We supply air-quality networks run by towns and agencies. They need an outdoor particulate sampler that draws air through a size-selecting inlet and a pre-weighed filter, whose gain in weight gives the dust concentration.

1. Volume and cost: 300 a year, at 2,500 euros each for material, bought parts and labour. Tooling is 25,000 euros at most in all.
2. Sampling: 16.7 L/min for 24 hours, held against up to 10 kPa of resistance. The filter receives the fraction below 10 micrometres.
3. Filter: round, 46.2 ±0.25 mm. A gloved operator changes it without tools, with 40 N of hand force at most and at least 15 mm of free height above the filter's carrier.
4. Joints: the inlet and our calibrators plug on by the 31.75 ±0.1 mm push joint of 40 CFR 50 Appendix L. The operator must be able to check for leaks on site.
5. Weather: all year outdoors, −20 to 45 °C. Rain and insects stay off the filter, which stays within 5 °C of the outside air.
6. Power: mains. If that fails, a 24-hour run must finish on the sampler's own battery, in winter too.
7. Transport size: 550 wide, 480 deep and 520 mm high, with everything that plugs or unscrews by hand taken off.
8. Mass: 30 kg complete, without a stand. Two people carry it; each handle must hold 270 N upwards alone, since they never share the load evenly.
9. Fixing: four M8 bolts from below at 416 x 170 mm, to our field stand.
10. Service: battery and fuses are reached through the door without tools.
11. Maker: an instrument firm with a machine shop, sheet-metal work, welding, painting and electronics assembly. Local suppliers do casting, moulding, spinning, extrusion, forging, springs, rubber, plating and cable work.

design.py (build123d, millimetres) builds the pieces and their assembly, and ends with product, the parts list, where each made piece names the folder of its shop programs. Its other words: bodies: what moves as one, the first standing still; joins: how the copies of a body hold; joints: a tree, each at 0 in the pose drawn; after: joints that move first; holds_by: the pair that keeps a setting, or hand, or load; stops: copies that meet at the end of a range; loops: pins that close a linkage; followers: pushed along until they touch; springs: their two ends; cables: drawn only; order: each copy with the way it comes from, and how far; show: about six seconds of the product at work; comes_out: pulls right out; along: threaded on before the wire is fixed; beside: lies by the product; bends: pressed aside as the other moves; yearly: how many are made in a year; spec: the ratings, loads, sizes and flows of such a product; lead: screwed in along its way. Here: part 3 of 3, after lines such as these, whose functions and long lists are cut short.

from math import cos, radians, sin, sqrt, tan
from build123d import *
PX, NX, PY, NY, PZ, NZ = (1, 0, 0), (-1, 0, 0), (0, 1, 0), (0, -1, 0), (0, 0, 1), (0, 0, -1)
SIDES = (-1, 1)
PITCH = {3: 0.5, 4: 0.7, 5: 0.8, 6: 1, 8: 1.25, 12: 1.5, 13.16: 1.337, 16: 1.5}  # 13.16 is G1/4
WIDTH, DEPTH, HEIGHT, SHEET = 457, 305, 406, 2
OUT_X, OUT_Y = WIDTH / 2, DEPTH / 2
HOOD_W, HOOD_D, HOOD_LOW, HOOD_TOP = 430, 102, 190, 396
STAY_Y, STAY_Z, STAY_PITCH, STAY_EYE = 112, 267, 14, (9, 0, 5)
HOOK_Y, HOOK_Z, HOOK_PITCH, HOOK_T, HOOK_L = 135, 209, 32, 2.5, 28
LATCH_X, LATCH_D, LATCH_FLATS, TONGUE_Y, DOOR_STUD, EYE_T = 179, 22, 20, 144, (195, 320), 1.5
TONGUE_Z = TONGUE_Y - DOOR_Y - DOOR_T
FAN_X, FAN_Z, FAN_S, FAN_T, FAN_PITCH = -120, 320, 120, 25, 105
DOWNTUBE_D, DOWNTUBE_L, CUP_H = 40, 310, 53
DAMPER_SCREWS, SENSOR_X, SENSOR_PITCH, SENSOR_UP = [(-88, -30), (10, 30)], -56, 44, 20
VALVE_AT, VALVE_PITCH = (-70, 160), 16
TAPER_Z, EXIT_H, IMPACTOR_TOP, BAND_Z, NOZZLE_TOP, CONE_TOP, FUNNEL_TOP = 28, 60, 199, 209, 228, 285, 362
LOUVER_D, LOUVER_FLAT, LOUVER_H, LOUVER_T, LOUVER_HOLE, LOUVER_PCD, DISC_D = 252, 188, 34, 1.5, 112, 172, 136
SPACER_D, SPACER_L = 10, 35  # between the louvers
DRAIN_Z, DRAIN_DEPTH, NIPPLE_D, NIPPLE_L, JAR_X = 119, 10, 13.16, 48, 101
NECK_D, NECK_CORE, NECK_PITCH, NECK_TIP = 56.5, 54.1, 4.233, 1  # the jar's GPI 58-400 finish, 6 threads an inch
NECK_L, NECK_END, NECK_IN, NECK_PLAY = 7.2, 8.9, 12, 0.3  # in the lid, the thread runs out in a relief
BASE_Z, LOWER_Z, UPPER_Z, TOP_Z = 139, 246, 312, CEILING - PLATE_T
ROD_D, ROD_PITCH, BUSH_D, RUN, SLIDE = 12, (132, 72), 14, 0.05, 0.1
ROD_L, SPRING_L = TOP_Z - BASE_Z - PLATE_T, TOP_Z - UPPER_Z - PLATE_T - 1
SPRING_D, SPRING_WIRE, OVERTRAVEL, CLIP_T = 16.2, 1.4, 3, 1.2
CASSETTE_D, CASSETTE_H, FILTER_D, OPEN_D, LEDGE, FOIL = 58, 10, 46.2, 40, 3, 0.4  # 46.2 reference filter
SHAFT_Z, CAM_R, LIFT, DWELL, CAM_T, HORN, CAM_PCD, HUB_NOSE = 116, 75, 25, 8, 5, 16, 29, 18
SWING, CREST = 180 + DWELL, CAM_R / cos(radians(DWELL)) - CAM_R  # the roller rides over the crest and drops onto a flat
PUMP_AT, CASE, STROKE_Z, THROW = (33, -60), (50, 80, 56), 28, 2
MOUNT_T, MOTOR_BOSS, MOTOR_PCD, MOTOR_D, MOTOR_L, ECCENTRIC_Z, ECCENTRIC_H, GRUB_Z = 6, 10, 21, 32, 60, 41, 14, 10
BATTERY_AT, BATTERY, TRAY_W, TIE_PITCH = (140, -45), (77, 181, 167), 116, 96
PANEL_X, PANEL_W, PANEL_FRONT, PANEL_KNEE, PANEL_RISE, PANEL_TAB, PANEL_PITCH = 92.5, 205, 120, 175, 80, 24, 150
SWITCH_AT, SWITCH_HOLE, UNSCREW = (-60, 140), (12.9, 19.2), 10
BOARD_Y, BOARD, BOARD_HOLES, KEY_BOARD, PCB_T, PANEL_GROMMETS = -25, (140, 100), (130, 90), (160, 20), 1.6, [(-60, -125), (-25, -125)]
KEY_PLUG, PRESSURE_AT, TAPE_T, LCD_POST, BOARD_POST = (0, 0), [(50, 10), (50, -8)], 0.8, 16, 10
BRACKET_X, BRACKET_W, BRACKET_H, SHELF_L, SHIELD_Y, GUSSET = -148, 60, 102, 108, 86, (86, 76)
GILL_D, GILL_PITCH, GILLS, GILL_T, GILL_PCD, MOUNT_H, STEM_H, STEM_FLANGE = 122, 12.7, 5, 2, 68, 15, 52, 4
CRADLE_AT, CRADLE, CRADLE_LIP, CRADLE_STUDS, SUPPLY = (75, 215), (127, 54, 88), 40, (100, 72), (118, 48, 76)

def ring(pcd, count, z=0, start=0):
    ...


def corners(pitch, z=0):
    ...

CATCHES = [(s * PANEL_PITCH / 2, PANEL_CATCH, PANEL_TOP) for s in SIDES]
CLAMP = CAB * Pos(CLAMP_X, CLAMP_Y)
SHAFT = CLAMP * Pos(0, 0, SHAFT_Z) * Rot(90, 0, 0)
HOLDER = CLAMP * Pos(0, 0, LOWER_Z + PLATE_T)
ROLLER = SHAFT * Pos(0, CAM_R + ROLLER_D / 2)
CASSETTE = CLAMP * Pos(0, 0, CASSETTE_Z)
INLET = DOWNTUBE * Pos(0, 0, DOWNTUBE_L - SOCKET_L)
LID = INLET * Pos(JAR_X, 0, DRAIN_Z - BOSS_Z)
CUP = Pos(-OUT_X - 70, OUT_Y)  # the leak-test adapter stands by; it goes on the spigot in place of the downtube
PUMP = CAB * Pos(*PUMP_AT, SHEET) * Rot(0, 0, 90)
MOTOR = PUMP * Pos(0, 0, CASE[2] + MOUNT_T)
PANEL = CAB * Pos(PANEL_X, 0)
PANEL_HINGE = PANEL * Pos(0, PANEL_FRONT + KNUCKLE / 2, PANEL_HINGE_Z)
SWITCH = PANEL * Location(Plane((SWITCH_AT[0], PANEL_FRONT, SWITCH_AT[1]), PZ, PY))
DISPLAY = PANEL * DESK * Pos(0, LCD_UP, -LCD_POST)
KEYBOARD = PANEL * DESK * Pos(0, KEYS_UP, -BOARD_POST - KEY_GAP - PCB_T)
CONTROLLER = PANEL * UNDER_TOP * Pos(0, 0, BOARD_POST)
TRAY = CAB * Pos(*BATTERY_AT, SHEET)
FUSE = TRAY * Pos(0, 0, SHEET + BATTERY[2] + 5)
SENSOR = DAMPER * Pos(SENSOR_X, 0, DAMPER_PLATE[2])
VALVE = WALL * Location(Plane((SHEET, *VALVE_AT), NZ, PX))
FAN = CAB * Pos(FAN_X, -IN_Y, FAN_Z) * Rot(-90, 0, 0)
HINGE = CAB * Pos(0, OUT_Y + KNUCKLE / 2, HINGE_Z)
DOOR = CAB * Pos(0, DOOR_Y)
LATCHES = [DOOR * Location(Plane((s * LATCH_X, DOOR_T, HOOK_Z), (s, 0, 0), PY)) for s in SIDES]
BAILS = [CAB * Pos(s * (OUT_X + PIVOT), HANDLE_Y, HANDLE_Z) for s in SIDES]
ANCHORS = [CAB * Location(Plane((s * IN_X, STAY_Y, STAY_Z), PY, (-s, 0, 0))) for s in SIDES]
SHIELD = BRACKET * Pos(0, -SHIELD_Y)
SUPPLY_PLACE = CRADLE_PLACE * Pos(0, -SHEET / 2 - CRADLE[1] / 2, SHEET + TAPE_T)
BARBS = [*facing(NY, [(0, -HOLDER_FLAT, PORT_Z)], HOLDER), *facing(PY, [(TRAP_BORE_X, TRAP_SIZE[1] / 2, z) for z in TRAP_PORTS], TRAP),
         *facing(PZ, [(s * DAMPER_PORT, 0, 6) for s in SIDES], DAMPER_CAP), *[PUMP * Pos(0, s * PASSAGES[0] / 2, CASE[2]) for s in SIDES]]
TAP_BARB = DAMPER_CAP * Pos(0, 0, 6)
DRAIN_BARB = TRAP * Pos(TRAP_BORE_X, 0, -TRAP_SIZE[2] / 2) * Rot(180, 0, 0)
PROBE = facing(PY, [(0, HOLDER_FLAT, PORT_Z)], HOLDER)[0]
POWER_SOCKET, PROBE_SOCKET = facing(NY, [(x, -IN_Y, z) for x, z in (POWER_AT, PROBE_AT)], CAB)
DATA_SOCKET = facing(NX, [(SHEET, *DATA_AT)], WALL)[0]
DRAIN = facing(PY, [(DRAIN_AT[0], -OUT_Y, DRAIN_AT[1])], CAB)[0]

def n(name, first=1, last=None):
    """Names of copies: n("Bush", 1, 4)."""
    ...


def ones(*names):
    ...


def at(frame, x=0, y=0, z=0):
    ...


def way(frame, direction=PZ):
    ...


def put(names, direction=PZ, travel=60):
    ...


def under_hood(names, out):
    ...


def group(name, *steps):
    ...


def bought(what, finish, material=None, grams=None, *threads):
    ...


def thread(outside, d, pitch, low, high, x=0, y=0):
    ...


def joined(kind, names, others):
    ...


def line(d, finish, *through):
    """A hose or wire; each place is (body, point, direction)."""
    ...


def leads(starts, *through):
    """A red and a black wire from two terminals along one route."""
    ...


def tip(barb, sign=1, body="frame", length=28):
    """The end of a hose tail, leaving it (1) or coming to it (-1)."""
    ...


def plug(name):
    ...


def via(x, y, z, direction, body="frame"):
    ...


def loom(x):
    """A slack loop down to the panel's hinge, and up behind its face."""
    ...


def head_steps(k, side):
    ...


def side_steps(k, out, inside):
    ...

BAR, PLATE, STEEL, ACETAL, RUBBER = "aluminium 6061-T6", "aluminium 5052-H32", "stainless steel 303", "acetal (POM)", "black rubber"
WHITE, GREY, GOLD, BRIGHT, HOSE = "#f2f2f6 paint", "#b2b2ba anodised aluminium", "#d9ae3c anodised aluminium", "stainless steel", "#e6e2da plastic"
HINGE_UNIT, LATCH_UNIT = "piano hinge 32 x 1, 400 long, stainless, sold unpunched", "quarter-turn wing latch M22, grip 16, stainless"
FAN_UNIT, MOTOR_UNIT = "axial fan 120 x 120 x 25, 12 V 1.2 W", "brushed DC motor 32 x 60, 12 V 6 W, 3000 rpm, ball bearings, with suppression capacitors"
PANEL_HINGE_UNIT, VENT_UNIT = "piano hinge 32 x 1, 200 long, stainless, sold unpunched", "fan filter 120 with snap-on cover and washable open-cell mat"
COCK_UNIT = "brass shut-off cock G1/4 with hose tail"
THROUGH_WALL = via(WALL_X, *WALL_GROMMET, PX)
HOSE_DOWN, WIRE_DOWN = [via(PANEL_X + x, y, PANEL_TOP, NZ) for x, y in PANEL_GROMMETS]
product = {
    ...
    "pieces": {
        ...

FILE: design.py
        # The tapping screws are blunt-ended, as they stand out under the floor and the hood
        **{name: bought(what, BRIGHT) for name, what in {
            "Post nut": "ISO7040 M6", "Tie nut": "ISO4032 M6", "Stud nut": "ISO4032 M4", "Shield nut": "ISO4032 M4", "Wing nut": "DIN315 M6",
            "Stud": "STUD M4x10", "Hood nut": "CLINCH M6", "Display standoff": "STANDOFF M3x16", "Board standoff": "STANDOFF M3x10",
            "Anchor screw": "ISO7045 M3x6", "Board screw": "ISO7045 M3x6", "Motor screw": "ISO7045 M3x10", "Unit screw": "ISO7045 M4x8",
            "Louver screw": "ISO7045 M4x12", "Side screw": "ISO7045 M5x10", "Roof screw": "ISO7380 M6x12", "Clamp screw": "ISO4762 M5x20",
            "Holder screw": "ISO4762 M4x20", "Cam screw": "ISO4762 M4x16", "Retainer screw": "ISO10642 M4x25", "Set screw": "ISO4026 M6x10",
            "Eccentric screw": "ISO4026 M3x5", "Sheet screw": "TAPPING 4.2x9.5", "Mounting screw": "TAPPING 4.2x13", "Head screw": "TAPPING 4.2x25",
            "Motor mount screw": "TAPPING 4.2x16", "Stay screw": "ISO7045 M4x6", "Stem screw": "ISO4026 M5x10",
            "Vent nut": "ISO4032 M4", "Fuse screw": "ISO7045 M4x6", "Shelf nut": "CLINCH M4", "Panel rivet": "RIVET 3x3",
            "Roller pin": "ISO2338 4x12", "Roller inner ring": "BEARING 624", "Roller": "BEARING 624",
            "Fan screw": "ISO7045 M4x40", "Tie rod": "ROD M6x200", "Shield rod": "ROD M4x80", "Sill rivet": "RIVET 3x3", "Door rivet": "RIVET 3x4",
            "Retaining ring": "DIN6799 10", "Crank bearing": "BEARING 624", "Drain nut": "ISO4035 M12x1"}.items()},
        "Cassette ring": bought("O-ring AS568-135, 48.9 x 2.62, silicone, 50 Shore A", "#c8501e plastic", "silicone", 1),  # soft enough for the springs to squeeze it 20%
        **{name: bought(what, RUBBER) for name, what in {
            "Roof ring": "ORING 66.4x1.78", "Spigot ring": "ORING 31.42x2.62", "Joint ring": "ORING 60.05x1.78",
            "Passage ring": "ORING 6.07x1.78", "Socket ring": "ORING 31.47x1.78", "Jar ring": "ORING 48.9x2.62", "Foot": "FOOT 30x15"}.items()},
        **{name: bought(f"flat sealing ring DIN 7603 {size}, nylon", "white plastic", "PA6", 0.2) for name, size in {
            "Barb seal": "12 x 16 x 1.5", "Drain seal": "16 x 20 x 1.5", "Tap seal": "5 x 8 x 1", "Probe seal": "8 x 12 x 1"}.items()},
        "Roof seal": bought("bonded seal M6, 6.7 x 11 x 1, nitrile, stainless ring", BRIGHT, "stainless steel", 0.35),
        "Mount nut": bought("ISO4035 M20x1.5", "blackened steel"),
        "Bail pin": bought("slotted spring pin ISO 8752 3 x 16, stainless", BRIGHT, "stainless steel", 0.6),
        "Insert": bought("INSERT M4x8", "brass"),
        "Hinge fixed leaf": bought(HINGE_UNIT, BRIGHT, "stainless steel", 80),
        "Hinge door leaf": bought(HINGE_UNIT, BRIGHT, "stainless steel", 70),
        "Latch housing": bought(LATCH_UNIT, BRIGHT, "stainless steel", 45, thread(True, LATCH_D, 1.5, 0, TONGUE_Z + 1)),
        "Latch knob": bought(LATCH_UNIT, BRIGHT, "stainless steel", 40),
        "Latch tongue": bought(LATCH_UNIT, BRIGHT, "stainless steel", 20),
        "Latch nut": bought("thin panel nut M22x1.5, hexagon 27, 3 thick", BRIGHT, "stainless steel", 6, thread(False, LATCH_D, 1.5, -3, 0)),
        "Stay eye": bought("swaged eye for 2 mm wire rope, hole 4.3", BRIGHT, "stainless steel", 0.6),
        "Fan frame": bought(FAN_UNIT, "black plastic", "PBT", 100),
        "Fan rotor": bought(FAN_UNIT, "dark grey plastic", "PBT", 70),
        "Fan guard": bought("wire finger guard 120", BRIGHT, "stainless steel", 40),
        "Motor": bought(MOTOR_UNIT, "black paint", "steel", 220, *[thread(False, 3, 0.5, 0, 6, x, y) for x, y, _ in ring(MOTOR_PCD, 3)]),
        "Motor shaft": bought(MOTOR_UNIT, BRIGHT, "steel", 4),
        "Cock body": bought(COCK_UNIT, "brass", "brass", 60, thread(True, NIPPLE_D, PITCH[NIPPLE_D], 0, -11)),
        "Cock lever": bought(COCK_UNIT, "brass", "brass", 20),
        "Grommet": bought("rubber grommet for a 25 mm hole, 25 x 19, 2 mm panel", RUBBER, "rubber EPDM", 3),
        # No plug fits another's socket; of a plug only the ring turns
        **{name: bought(f"GX aviation connector, {d} mm panel socket, {pins} pins, 125 V", "nickel", "zinc", d - 5, thread(True, d, 1, 0, d / 2 + 3.5))
           for name, d, pins in (("Power socket", 16, 2), ("Probe socket", 12, 2), ("Data socket", 12, 4))},
        **{name: bought(f"GX aviation plug GX{d}-2, 2 contacts, with cable clamp", "nickel", "zinc", 2 * d - 12, thread(False, d, 1, 5, d / 2 + 3.5))
           for name, d in (("Power plug", 16), ("Probe plug", 12))},
        "Power nut": bought("thin panel nut M16x1, hexagon 18, 2 thick, brass", "nickel", "brass", 1.4, thread(False, 16, 1, SHEET, SHEET + 2)),
        "Socket nut": bought("thin panel nut M12x1, hexagon 14, 2 thick, brass", "nickel", "brass", 1, thread(False, 12, 1, 0, 2)),
        "Stand nut": bought("blind rivet nut M8, flat head, closed end, sheet 0.5-3, stainless", BRIGHT, "stainless steel", 8, thread(False, 8, 1.25, 8.5, 16.5)),
        "Foot leaf": bought(PANEL_HINGE_UNIT, BRIGHT, "stainless steel", 35),
        "Panel leaf": bought(PANEL_HINGE_UNIT, BRIGHT, "stainless steel", 40),
        "Panel screw": bought("knurled thumb screw M4 x 8, with collar, head 16 x 9.5", BRIGHT, "stainless steel", 8.4, thread(True, 4, 0.7, 0, -8)),
        "Main switch": bought("SWITCH rocker", "black plastic"),
        "Fuse holder": bought("in-line blade fuse holder with lug and cover, 5 A fuse", "black plastic", "PA6", 12),
        "Vent frame": bought(VENT_UNIT, "black plastic", "ABS", 25),
        "Vent mat": bought(VENT_UNIT, "dark grey plastic", "foam", 3),
        "Hose barb": bought("hose barb fitting M12x1.5, hose 8 mm, straight, brass", "brass", "brass", 22, thread(True, 12, 1.5, -1.5, -10)),
        "Drain barb": bought("brass hose tail M16x1.5 for 10 mm hose", "brass", "brass", 44, thread(True, 16, 1.5, -1.5, -12)),
        "Tap barb": bought("brass hose tail M5 for 3 mm hose", "brass", "brass", 3, thread(True, 5, 0.8, -0.8, -6)),
        "Drain valve": bought("push-to-drain valve M12x1", "brass", "brass", 25, thread(True, 12, 1, 0, 12)),
        "Flow sensor": bought("mass flow sensor 0-20 L/min, 5 V 0.1 W", "black plastic", "PA6", 60),
        "Solenoid valve": bought("solenoid valve 2/2, open at rest, 12 V 3 W", "dark grey plastic", "PA6", 120, *[thread(False, 4, 0.7, 0, 8, s * VALVE_PITCH / 2) for s in SIDES]),
        "Battery": bought("sealed lead-acid battery 12 V 18 Ah", "dark grey plastic", "ABS", 5500),
        "Display": bought("character LCD module 40 x 4, 190 x 54, 5 V 0.2 W", "#5c7a4a plastic", "FR4", 110),
        "Cover tape": bought("double-sided acrylic foam tape 6 x 0.8", "grey plastic", "foam", 2),
        "Supply tape": bought("double-sided acrylic foam tape 38 x 0.8", "grey plastic", "foam", 2),
        "Power supply": bought("sealed desktop power supply 19 V 90 W", "#404046 plastic", "PC", 450),  # without its mains cord
        "Filter": bought("PTFE membrane filter 46.2, 2 um pores", "white plastic", "PTFE", 0.15),
        "Filter probe": bought("thermistor probe 10k, M8", BRIGHT, "stainless steel", 12, thread(True, 8, 1.25, 0, -10)),
        "Ambient probe": bought("thermistor probe 10k, 6 x 125", BRIGHT, "stainless steel", 12),
        "Bush": bought("flanged plain bush 12 x 14 x 12, flange 20, plastic", "white plastic", "filled PA6 with solid lubricant", 1),
        "Guide bush": bought("oil-filled sintered bronze bush 12 x 18 x 30, bore H7 as pressed in", "bronze", "sintered bronze", 28),
        "Spacer": bought("round threaded spacer M4 x 35", "aluminium", "aluminium", 6, thread(False, 4, 0.7, 0, SPACER_L)),
        "Nipple": bought("barrel nipple R1/4 x 48", GREY, "aluminium", 11, thread(True, NIPPLE_D, PITCH[NIPPLE_D], 0, 12), thread(True, NIPPLE_D, PITCH[NIPPLE_D], NIPPLE_L, NIPPLE_L - 12)),
        "Jar": bought("frosted glass jar 150 ml, neck 58-400", "#b8b8c0 paint", "glass", 120),
        "Key shim": bought("shim washer DIN 988 3 x 6 x 0.2, stainless", BRIGHT, "stainless steel", 0.03),
        "Bracket spacer": bought("nylon spacer 6.4 x 13 x 6", "white plastic", "PA6", 1),
        "Thumb screw": bought("knurled thumb screw M6 x 16, head 14", "blackened steel", "stainless steel", 13, thread(True, 6, 1, 0, -16)),
    },
    "bodies": {
        "frame": ones("Cabinet"),
        "door": ones("Door", "Door rib", "Door seal", "Hinge door leaf") + n("Stay eye", 3, 4) + n("Door rivet", 1, 3) + n("Latch housing", 1, 2) + n("Latch nut", 1, 2) + n("Stud", 5, 6) + n("Stud nut", 5, 6),
        **{f"latch {k}": n("Latch knob", k) + n("Latch tongue", k) for k in (1, 2)},
        **{f"bail {k}": n("Bail", k) for k in (1, 2)},
        "panel": ones("Control panel", "Panel leaf", "Main switch", "Key film", "Cover tape", "Display cover", "Display", "Button board", "Controller board")
                 + n("Panel rivet", 4, 6) + n("Display standoff", 1, 4) + n("Board standoff", 1, 8) + n("Key shim", 1, 4) + n("Board screw", 1, 12),
        **{f"panel screw {k}": n("Panel screw", k) for k in (1, 2)},
        "roller": ones("Roller"),
        "cam": ones("Camshaft", "Cam", "Cam hub", "Handle ring") + n("Cam screw", 1, 3) + n("Handle rod", 1, 2) + n("Set screw", 1, 2),
        "holder": ones("Lower plate", "Filter holder", "Probe seal", "Filter probe", "Barb seal", "Hose barb", "Follower", "Adjusting nut", "Cassette ring", "Cassette base",
                       "Roller pin", "Roller inner ring", "Backing screen", "Filter", "Cassette top") + n("Guide bush", 1, 4) + n("Holder screw", 1, 3),
        "head": ones("Upper plate", "Lower housing", "Upper housing", "Downtube", "Exit cone", "Impactor tube", "Nozzle", "Funnel", "Screen", "Rain cone",
                     "Nipple", "Jar lid", "Jar ring", "Jar") + n("Bush", 1, 4) + n("Cassette ring", 2) + n("Joint ring", 1, 3) + n("Socket ring", 1, 4)
                + n("Receiver tube", 1, 3) + n("Louver", 1, 2) + n("Spacer", 1, 4) + n("Louver screw", 1, 8),
        "crank": ones("Motor shaft", "Eccentric", "Eccentric screw", "Crank bearing"),
        "yoke": ones("Yoke") + n("Retainer bush", 1, 2) + n("Retainer", 1, 2) + n("Retainer screw", 1, 2),
        "fan": ones("Fan rotor"),
        "cock": ones("Cock lever"),
    },
    "joins": [
        # Thread locker holds the set screws, handle rods, shield rods, and motor and retainer screws; PTFE tape seals the pipe threads
        # The cabinet's mitres and corner reliefs and the hood's laps are welded shut too, but drawn as folded
        *joined("weld", ones("Cabinet", "Hood"), ones("Back")),  # TIG, as are all welds
        *joined("weld", ones("Damper plate", "Damper cap"), ones("Damper tube")),
        ["Door rib-1", "Door-1", "weld"], ["Gusset-1", "Shield bracket-1", "weld"], ["Funnel-1", "Nozzle-1", "weld"],
        *joined("glue", n("Foot", 1, 4), ones("Back")),
        *joined("glue", ones("Display cover", "Control panel"), ones("Cover tape")),
        ["Key film-1", "Control panel-1", "glue"], ["Main switch-1", "Control panel-1", "snap"],
        ["Door seal-1", "Door-1", "glue"], ["Rain cone-1", "Louver-2", "glue"], ["Ambient probe-1", "Stud mount-1", "glue"],
        *joined("press", n("Bail pin", 1, 4), n("Handle post", 1, 4)),
        *joined("press", n("Stud", 1, 4), ones("Cabinet")), *joined("press", n("Stud", 5, 6), ones("Door")), *joined("press", n("Stud", 7, 8), ones("Cradle")),
        *joined("press", n("Stud", 9, 12), ones("Back")), *joined("crimp", n("Stand nut", 1, 4), ones("Back")),
        *joined("press", n("Hood nut", 1, 2), ones("Hood")), *joined("press", n("Shelf nut", 1, 2), ones("Panel shelf")),
        *joined("press", ones("Follower", "Roller inner ring"), ones("Roller pin")),
        *joined("press", n("Display standoff", 1, 4) + n("Board standoff", 1, 8), ones("Control panel")),
        *joined("press", n("Bush", 1, 4), ones("Upper plate")), *joined("press", n("Guide bush", 1, 4), ones("Lower plate")),
        *joined("press", n("Bush", 5, 6), n("Shaft block", 1, 2)[::-1]),
        *joined("press", n("Receiver tube", 1, 3), ones("Impactor tube")),
        *joined("press", n("Insert", 1, 3), ones("Crown")),  # melted in hot
        ["Crank bearing-1", "Eccentric-1", "press"], ["Cassette base-1", "Filter holder-1", "rests"],
        ["Cassette top-1", "Cassette base-1", "press"],  # a light fit, opened for each new filter
        ["Downtube-1", "Upper housing-1", "rests"], ["Exit cone-1", "Downtube-1", "rests"],  # pushed on, and gripped by two O-rings each
        *joined("glue", ones("Power supply", "Cradle"), ones("Supply tape")),
    ],
    "joints": [
        *[{"name": f"latch {k}", "type": "hinge", "on": "door", "moves": f"latch {k}", "at": at(p), "axis": [0, -s, 0], "range": [0, 90],
           "holds_by": [f"Latch tongue-{k}", f"Hook-{k}"]} for k, s, p in zip((1, 2), SIDES, LATCHES)],
        {"name": "door", "type": "hinge", "on": "frame", "moves": "door", "at": at(HINGE), "axis": NX, "range": [0, 90], "after": {"latch 1": 90, "latch 2": 90},
         "holds_by": ["Latch tongue-1", "Hook-1"]},  # and by the other latch alike
        *[{"name": f"bail {k}", "type": "hinge", "on": "frame", "moves": f"bail {k}", "at": at(p), "axis": [0, -s, 0], "range": [0, 90],
           "holds_by": "hand"} for k, s, p in zip((1, 2), SIDES, BAILS)],
        *[{"name": f"panel screw {k}", "type": "screw", "on": "frame", "moves": f"panel screw {k}", "at": at(PANEL, *p), "axis": PZ, "pitch": PITCH[4],
           "range": [0, round(360 * UNSCREW / PITCH[4])], "comes_out": True} for k, p in zip((1, 2), CATCHES)],
        {"name": "panel", "type": "hinge", "on": "frame", "moves": "panel", "at": at(PANEL_HINGE), "axis": NX, "range": [0, 90], "holds_by": ones("Panel screw", "Shelf nut"),
         "after": {"latch 1": 90, "latch 2": 90, "door": 90, **{f"panel screw {k}": round(360 * UNSCREW / PITCH[4]) for k in (1, 2)}}},
        {"name": "clamp", "type": "hinge", "on": "frame", "moves": "cam", "at": at(SHAFT), "axis": PY, "range": [0, SWING], "holds_by": ones("Roller", "Cam")},  # past the crest
        {"name": "roller", "type": "hinge", "on": "holder", "moves": "roller", "at": at(ROLLER), "axis": PY},
        {"name": "holder", "type": "slide", "on": "frame", "moves": "holder", "at": at(HOLDER), "axis": PZ, "range": [-LIFT, round(CREST, 2)]},
        {"name": "head", "type": "slide", "on": "frame", "moves": "head", "at": at(CLAMP, z=UPPER_Z), "axis": PZ, "range": [-OVERTRAVEL, round(CREST, 2)]},
        {"name": "pump", "type": "hinge", "on": "frame", "moves": "crank", "at": at(MOTOR), "axis": PZ},
        {"name": "stroke", "type": "slide", "on": "frame", "moves": "yoke", "at": at(PUMP, z=STROKE_Z), "axis": PY, "range": [-THROW, THROW]},
        {"name": "fan", "type": "hinge", "on": "frame", "moves": "fan", "at": at(FAN), "axis": PY},
        {"name": "cock", "type": "hinge", "on": "frame", "moves": "cock", "at": at(CUP, z=CUP_H + 19), "axis": PX, "range": [0, 90], "holds_by": ones("Cock lever", "Cock body")},
    ],
    "stops": [*[{"joint": "clamp", "at": end, "between": ones("Cam", "Roller")} for end in (0, SWING)],
              *[{"joint": f"bail {k}", "at": end, "between": n("Bail", k) + n("Handle post", 2 * k)} for k in (1, 2) for end in (0, 90)],
              {"joint": "panel", "at": 0, "between": ones("Control panel", "Panel shelf")}, {"joint": "panel", "at": 90, "between": ones("Control panel", "Back")},
              {"joint": "door", "at": 90, "between": ones("Door", "Back")}],  # the stays take the door's weight just before it meets the sill
    "followers": [{"joint": "holder", "between": ones("Roller", "Cam"), "toward": -1}, {"joint": "head", "between": ones("Lower housing", "Cassette top"), "toward": -1}],
    "loops": [{"type": "slot", "between": ["yoke", "crank"], "at": at(PUMP, 0, THROW, ECCENTRIC_Z - 4), "axis": PZ, "along": PX}],
    "bends": [[f"Diaphragm-{k}", f"{piece}-{k}"] for k in (1, 2) for piece in ("Retainer", "Retainer bush")],
    "springs": [{"copy": f"Spring-{k + 1}", "from": ["frame", at(CLAMP, x, y, TOP_Z)], "to": ["head", at(CLAMP, x, y, TOP_Z - SPRING_L)]} for k, (x, y, _) in enumerate(corners(ROD_PITCH))],
    "cables": [
        # Silicone hoses: holder, trap, flow sensor, damper, valve, pump; the pressure tap; the trap's drain
        line(12, HOSE, tip(BARBS[0], body="holder"), via(-150, -65, 295, NX), tip(BARBS[1], -1)),
        line(12, HOSE, tip(BARBS[2]), via(-150, -60, 360, PX), via(-40, -105, 360, PX), ("frame", at(SENSOR, -32, 0, SENSOR_UP), PX)),
        line(12, HOSE, ("frame", at(SENSOR, 32, 0, SENSOR_UP), PX), via(115, -70, 355, PY), via(135, -10, 355, PX), tip(BARBS[3], -1)),
        line(12, HOSE, tip(BARBS[4]), via(213, -40, 335, NY), via(170, -125, 303, NX), via(70, -125, 303, NX), HOSE_DOWN, via(25, -135, 190, NZ), ("frame", at(VALVE, 0, -27, 16), PY)),
        line(12, HOSE, ("frame", at(VALVE, 0, 27, 16), PY), via(35, -10, 150, PX), via(64, -60, 135, NZ), tip(BARBS[5], -1)),
        line(4, HOSE, tip(TAP_BARB, length=18), via(125, -50, 335, NY), via(85, -110, 320, NX), WIRE_DOWN, via(75, -60, 190, PY), *loom(80), ("panel", at(CONTROLLER, *PRESSURE_AT[0], PCB_T + 6), PZ)),
        line(13, "clear", tip(DRAIN_BARB), via(-187, -92, 209, PX), ("frame", at(DRAIN, z=22), NY)),
        # Door stays of wire rope, 430 long and taut when the door lies flat
        *[line(2, BRIGHT, ("frame", at(p * Pos(STAY_EYE), 0, 4.5 * s, EYE_T), NZ), via(s * 218, STAY_Y + 8, 170, NZ), via(s * 208, STAY_Y + 11, 75, (-s, 0, 0)),
               ("door", at(DOOR, s * 198, -28, HOOK_Z + 20), PZ), ("door", at(DOOR, s * DOOR_STUD[0], -EYE_T, DOOR_STUD[1] - 4.5), PZ)) for s, p in zip(SIDES, ANCHORS)],
        # Wiring; the battery's plus lead is fused next to its terminal
        line(2.5, "red plastic", ("frame", at(TRAY, 20, -75, BATTERY[2] + 10), PZ), ("frame", at(FUSE, 14, -15, 10), PY)),
        *leads([("frame", at(FUSE, 14, 15, 10), PY), ("frame", at(TRAY, 20, 75, BATTERY[2] + 10), PZ)], via(85, 30, 185, NX), *loom(72), plug("battery")),
        *leads([("panel", at(SWITCH, 3 * s, 0, -17), NY) for s in SIDES], plug("switch")),
        *leads([("frame", at(MOTOR, 10 * s, 0, MOTOR_L + 4), PZ) for s in SIDES], via(50, 10, 175, PY), *loom(66), plug("pump")),
        *leads([("frame", at(VALVE, 4 * s, 0, 52), PX) for s in SIDES], via(60, 10, 180, PY), *loom(61), plug("valve")),
        *leads([("frame", at(FAN, FAN_S / 2, 30 + s, 4), PX) for s in SIDES], via(-45, -100, 230, NZ), THROUGH_WALL, *loom(56), plug("fan")),
        *leads([("frame", at(POWER_SOCKET, 2 * s, 0, -11), PY) for s in SIDES], THROUGH_WALL, *loom(51), plug("charger")),
        *leads([("frame", at(PROBE_SOCKET, 2 * s, 0, -11), PY) for s in SIDES], THROUGH_WALL, *loom(46), plug("ambient")),
        line(3, "grey plastic", ("frame", at(DATA_SOCKET, z=-11), PX), *loom(37), plug("serial")),
        line(3, "grey plastic", ("holder", at(PROBE, z=13), PY), via(-30, 85, 270, NY), via(-28, -60, 230, NY), THROUGH_WALL, *loom(41), plug("filter")),
        line(3, "grey plastic", ("frame", at(SENSOR, 0, 14, 20), NZ), WIRE_DOWN, via(72, -60, 195, PY), *loom(76), plug("flow")),
        line(5, "grey plastic", ("panel", at(DISPLAY, 0, 15, -PCB_T), way(DISPLAY, NZ)), plug("display")),
        line(3, "grey plastic", ("panel", at(KEYBOARD, *KEY_PLUG), way(KEYBOARD, NZ)), via(PANEL_X, 50, 188, NY, "panel"), plug("keys")),
        line(4, RUBBER, ("frame", at(SUPPLY_PLACE, -SUPPLY[0] / 2 - 24, 0, SUPPLY[2] / 2), NX), via(-45, -228, 240, NZ), tip(POWER_SOCKET, -1, length=46)),

        line(3, "white plastic", ("frame", at(SHIELD, z=-15), NZ), via(BRACKET_X, -OUT_Y - HOOD_D - 5, 280, NZ), via(BRACKET_X, -OUT_Y - HOOD_D - 4, HOOD_LOW, NZ),
             via(BRACKET_X + 20, -OUT_Y - HOOD_D + 12, HOOD_LOW - 10, PY), tip(PROBE_SOCKET, -1, length=46)),
    ],
    "order": [
        # The shell is painted once its hood is welded on, and the cassette is loaded last, at the site
        put(ones("Back")), put(ones("Cabinet"), PZ, 420),
        group("hood", put(ones("Hood")), put(n("Hood nut", 1, 2), PY, 120)), put(["@hood"], NY), put(n("Stand nut", 1, 4) + n("Stud", 9, 12), NZ), put(n("Foot", 1, 4), NZ),
        *side_steps(1, NX, PX), *side_steps(2, PX, NX), under_hood(ones("Drain valve"), 35), put(ones("Drain nut"), PY),
        put(ones("Power socket", "Probe socket"), PY), under_hood(ones("Power nut", "Socket nut"), 15),
        {"put": n("Vent frame", 2) + n("Vent mat", 2), "path": [[0, 0, 40], [0, 300, 0]]}, put(n("Vent nut", 5, 8), PZ, 30),
        group("trap", put(ones("Water trap")), put(n("Barb seal", 2, 3), PY), put(n("Hose barb", 2, 3), PY), put(ones("Drain seal"), NZ), put(ones("Drain barb"), NZ)),
        {"put": ["@trap"], "path": [[30, 0, 0], [0, 320, 0]]}, put(n("Side screw", 1, 2), NX),
        put(ones("Fan frame", "Fan rotor"), PY, 320), put(ones("Fan guard"), PY, 320), put(n("Fan screw", 1, 4), PY),
        under_hood(ones("Vent frame", "Vent mat"), 20), under_hood(n("Vent nut", 1, 4), 20),
        group("cradle", put(ones("Cradle")), put(n("Stud", 7, 8), NY, 20), put(ones("Supply tape"), PZ, 100), put(ones("Power supply"), PZ, 100)),
        under_hood(["@cradle"], 20), put(n("Stud nut", 7, 8), PY),
        group("follower", put(ones("Follower")), put(ones("Adjusting nut")), put(ones("Roller inner ring", "Roller"), NZ), put(ones("Roller pin"), PY)),
        group("holder", put(ones("Lower plate")), put(n("Guide bush", 1, 4), NZ), put(ones("Filter holder")), put(n("Holder screw", 1, 3), NZ), put(n("Barb seal"), NY),
              put(n("Hose barb"), NY), put(ones("Probe seal"), PY), put(ones("Filter probe"), PY), put(n("Cassette ring")), put(["@follower"], NZ),
              put(ones("Cassette base")), put(ones("Backing screen")), put(ones("Filter")), put(ones("Cassette top"))),
        group("adapter", put(ones("Upper plate")), put(n("Bush", 1, 4)), put(ones("Lower housing"), NZ), put(n("Cassette ring", 2), NZ),
              put(n("Joint ring")), put(ones("Upper housing"))),
        group("clamp", put(ones("Top plate")), put(n("Guide rod", 1, 4), NZ), put(n("Clamp screw", 1, 4)), put(n("Spring", 1, 4), NZ, 260),
              put(["@adapter"], NZ, 320), put(n("Retaining ring", 5, 8), NX, 25), put(["@holder"], NZ, 180), put(n("Retaining ring", 1, 4), NX, 25),
              put(ones("Spigot ring"), PZ, 70), put(ones("Roof ring"), PZ, 70)),
        {"put": ["@clamp"], "path": [[0, 0, -62], [0, 250, 0]]}, put(n("Roof seal", 1, 4)), put(n("Roof screw", 1, 4)),
        group("cam", put(ones("Cam hub"), PY), put(ones("Cam"), PY), put(n("Cam screw", 1, 3), PY)),
        *[group(f"block {k}", put(n("Shaft block", k)), put(n("Bush", 7 - k), side)) for k, side in ((1, PY), (2, NY))],
        group("drive", put(ones("Bottom plate")), put(["@cam"], NZ, 120), put(["@block 1"], NY), put(["@block 2"], PY), put(n("Clamp screw", 9, 12)),
              put(ones("Camshaft"), PY, 150), put(n("Set screw"), PX, 120)),
        {"put": ["@drive"], "path": [[0, 0, -10], [0, 60, 0], [20, 0, 0], [0, 40, 0], [0, 0, 30], [0, 110, 0]]},
        {"put": n("Clamp screw", 5, 6), "path": [[0, 0, -25], [-12, 0, 0], [0, 250, 0]]}, {"put": n("Clamp screw", 7, 8), "path": [[0, 0, -25], [30, 0, 0], [0, 250, 0]]}, put(n("Side screw", 3, 4), NX),
        group("handle", put(ones("Handle ring")), put(n("Handle rod", 1)), put(n("Handle rod", 2), NZ)),
        {"put": ["@handle"], "path": [[0, 21, 0], [0, 0, 15], [0, 60, 0]]}, put(n("Set screw", 2), PX, 30),
        group("partition", put(ones("Partition")), put(n("Grommet"), PX), put(ones("Data socket"), PX), put(n("Socket nut", 2), NX),
              put(ones("Solenoid valve"), PX), put(n("Unit screw", 3, 4), NX)),
        {"put": ["@partition"], "path": [[0, 10, 0], [30, 0, 0], [0, 0, 38], [0, 320, 0]]}, put(n("Sheet screw", 1, 2), PY, 30),
        {"put": n("Sheet screw", 3, 4), "path": [[0, 0, 55], [-25, 0, 0], [0, 300, 0]]}, put(n("Side screw", 5, 6), PX, 20),
        under_hood(ones("Power plug", "Probe plug"), 15),
        group("damper", put(ones("Damper plate"), PY), put(ones("Damper tube"), PY), put(ones("Damper cap"), PY), put(n("Barb seal", 4, 5) + ones("Tap seal"), PY),
              put(n("Hose barb", 4, 5) + ones("Tap barb"), PY), put(ones("Flow sensor"), PY), put(n("Unit screw", 1, 2), PY)),
        {"put": ["@damper"], "path": [[0, 20, 0], [0, 0, -15], [0, 300, 0]]}, put(n("Mounting screw", 1, 2), PY),
        group("motor", put(ones("Motor", "Motor shaft")), put(ones("Motor mount"), NZ), put(n("Motor screw", 1, 3), NZ), put(ones("Eccentric"), NZ),
              put(ones("Eccentric screw"), PX), put(ones("Crank bearing"), NZ)),
        group("pump", put(ones("Pump housing")), put(ones("Yoke")), *head_steps(1, NY), *head_steps(2, PY), put(n("Barb seal", 6, 7)),
              put(n("Hose barb", 6, 7)), put(["@motor"]), put(n("Motor mount screw", 1, 4))),
        {"put": ["@pump"], "path": [[0, 0, 3], [15, 70, 0], [0, 0, 40], [0, 220, 0]]}, put(n("Mounting screw", 3, 4), NZ),
        {"put": ones("Battery tray"), "path": [[0, 0, 40], [0, 300, 0]]}, put(n("Tie rod", 1, 2), NZ, 210), put(n("Tie nut", 3, 4), NZ), put(n("Tie nut", 1, 2), PZ, 195),
        {"put": ones("Battery"), "path": [[0, 0, 40], [0, 300, 0]]}, put(ones("Battery clamp"), PZ, 30), put(n("Wing nut", 1, 2), PZ, 30),
        put(ones("Fuse holder"), PZ, 30), put(ones("Fuse screw"), PZ, 30),
        group("shelf", put(ones("Panel shelf")), put(n("Shelf nut", 1, 2), NZ), put(n("Grommet", 2, 3))), put(["@shelf"], PY, 320), put(n("Sheet screw", 5, 6), PY, 30),
        group("panel", put(ones("Control panel")), put(n("Display standoff", 1, 4) + n("Board standoff", 1, 4), (0, 1, 1)), put(n("Board standoff", 5, 8)),
              put(ones("Panel leaf", "Foot leaf"), PY), put(ones("Panel foot"), NY), put(n("Panel rivet", 1, 6), PY), put(ones("Main switch"), PY),
              put(ones("Key film"), (0, 1, 1)), put(ones("Cover tape"), (0, -1, -1), 30), put(ones("Display cover"), (0, -1, -1), 30),
              put(n("Key shim", 1, 4), (0, -1, -1), 20), put(ones("Display", "Button board"), (0, -1, -1), 30), put(n("Board screw", 1, 8), (0, -1, -1), 20),
              put(ones("Controller board"), NZ, 30), put(n("Board screw", 9, 12), NZ, 20)),
        {"put": ["@panel"], "path": [[0, 0, 38], [0, 320, 0]]}, put(n("Sheet screw", 7, 8), PZ, 30), put(n("Panel screw", 1, 2), PZ, 30),
        *[step for k, s in zip((1, 2), SIDES) for step in ({"put": n("Hook", k), "path": [[-20 * s, 0, 0], [0, 60, 0]]},
                                                           {"put": n("Stud nut", 2 * k - 1, 2 * k), "path": [[-45 * s, 0, 0], [0, 60, 0]]})],
        put(ones("Hinge fixed leaf", "Hinge door leaf"), PY), put(n("Sill rivet", 1, 3), NY, 20),
        group("door", put(ones("Door"), PY), put(ones("Door rib"), NY), put(n("Stud", 5, 6), PY), put(n("Stay eye", 3, 4), NY), put(n("Stud nut", 5, 6), NY), put(ones("Door seal"), NY),
              put(n("Latch housing", 1, 2) + n("Latch knob", 1, 2), PY), put(n("Latch nut", 1, 2), NY), put(n("Latch tongue", 1, 2), NY)),
        {"put": ["@door"], "path": [[0, 0, 35], [0, 60, 0]]}, put(n("Door rivet", 1, 3), PY),  # the door and its hinge are riveted on while it lies open
        group("shield", put(ones("Crown")), put(n("Insert", 1, 3), NZ), put(n("Shield rod", 1, 3), NZ, 100), *[put(n("Gill", k), NZ, 100) for k in range(GILLS, 0, -1)],
              put(ones("Shield stem"), NZ), put(n("Shield nut", 1, 3), NZ)),
        group("bracket", put(ones("Shield bracket")), put(ones("Gusset"), PX), put(ones("Stud mount")), put(ones("Mount nut"), NZ, 30), put(ones("Ambient probe"), PZ, 140)),
        put(["@bracket"], NY), put(n("Bracket spacer", 1, 2), NY, 30), put(n("Thumb screw", 1, 2), NY, 30), put(["@shield"], PZ, 120), put(ones("Stem screw"), NY),
        group("downtube", put(ones("Downtube")), put(n("Socket ring", 2), NZ), put(n("Socket ring", 1), NZ)), put(["@downtube"]),
        group("jar", put(ones("Jar lid")), put(ones("Jar ring"), NZ), {**put(ones("Jar"), NZ, NECK_IN), "lead": NECK_PITCH, "at": at(LID)}),
        group("louvers", put(ones("Nozzle")), put(ones("Funnel")), put(n("Louver")), put(n("Spacer", 1, 4)), put(n("Louver screw", 1, 4), NZ), put(ones("Screen")),
              put(n("Louver", 2)), put(ones("Rain cone")), put(n("Louver screw", 5, 8)), put(n("Joint ring", 3), NZ, 80)),
        group("inlet", put(ones("Exit cone")), put(n("Socket ring", 4), NZ), put(n("Socket ring", 3), NZ), put(n("Joint ring", 2)), put(ones("Impactor tube")),
              put(n("Receiver tube", 1, 3), PZ, 110), put(["@louvers"], PZ, 80), put(ones("Nipple"), PX), put(["@jar"], PX)), put(["@inlet"]),
        group("test adapter", put(ones("Test cup")), put(n("Socket ring", 6), NZ), put(n("Socket ring", 5), NZ), put(ones("Cock body", "Cock lever"))), put(["@test adapter"]),
    ],
    "beside": ones("Test cup"),
    "show": [{"move": {"latch 1": 90, "latch 2": 90}, "seconds": 0.5}, {"move": {"door": 90}, "seconds": 1}, {"move": {"clamp": SWING}, "seconds": 1.2},
             {"move": {"clamp": 0}, "seconds": 1.2}, {"move": {"pump": 1440, "fan": 1440, "bail 1": 90, "bail 2": 90, "cock": 90}, "seconds": 2, "steady": True}],
    "spec": {"volts": 12, "watts": 8, "run_hours": 24, "use": "outdoor", "grams": 26500,
             "mates": [["Test cup-1", "G1/4"], ["Jar lid-1", "G1/4"], ["Stand nut-1", "M8"]],
             "loads": [{"on": bail, "newtons": 270, "way": PZ} for bail in n("Bail", 1, 2)],
             "work": [{"drive": "clamp", "by": "hand", "out": "holder", "travel": LIFT, "newtons": 120}],
             "flows": [{"of": "air", "in": at(INLET, DISC_D / 2, 0, FUNNEL_TOP + SPACER_L / 2), "out": at(CASSETTE, z=CASSETTE_H), "bore": 9}]},
}
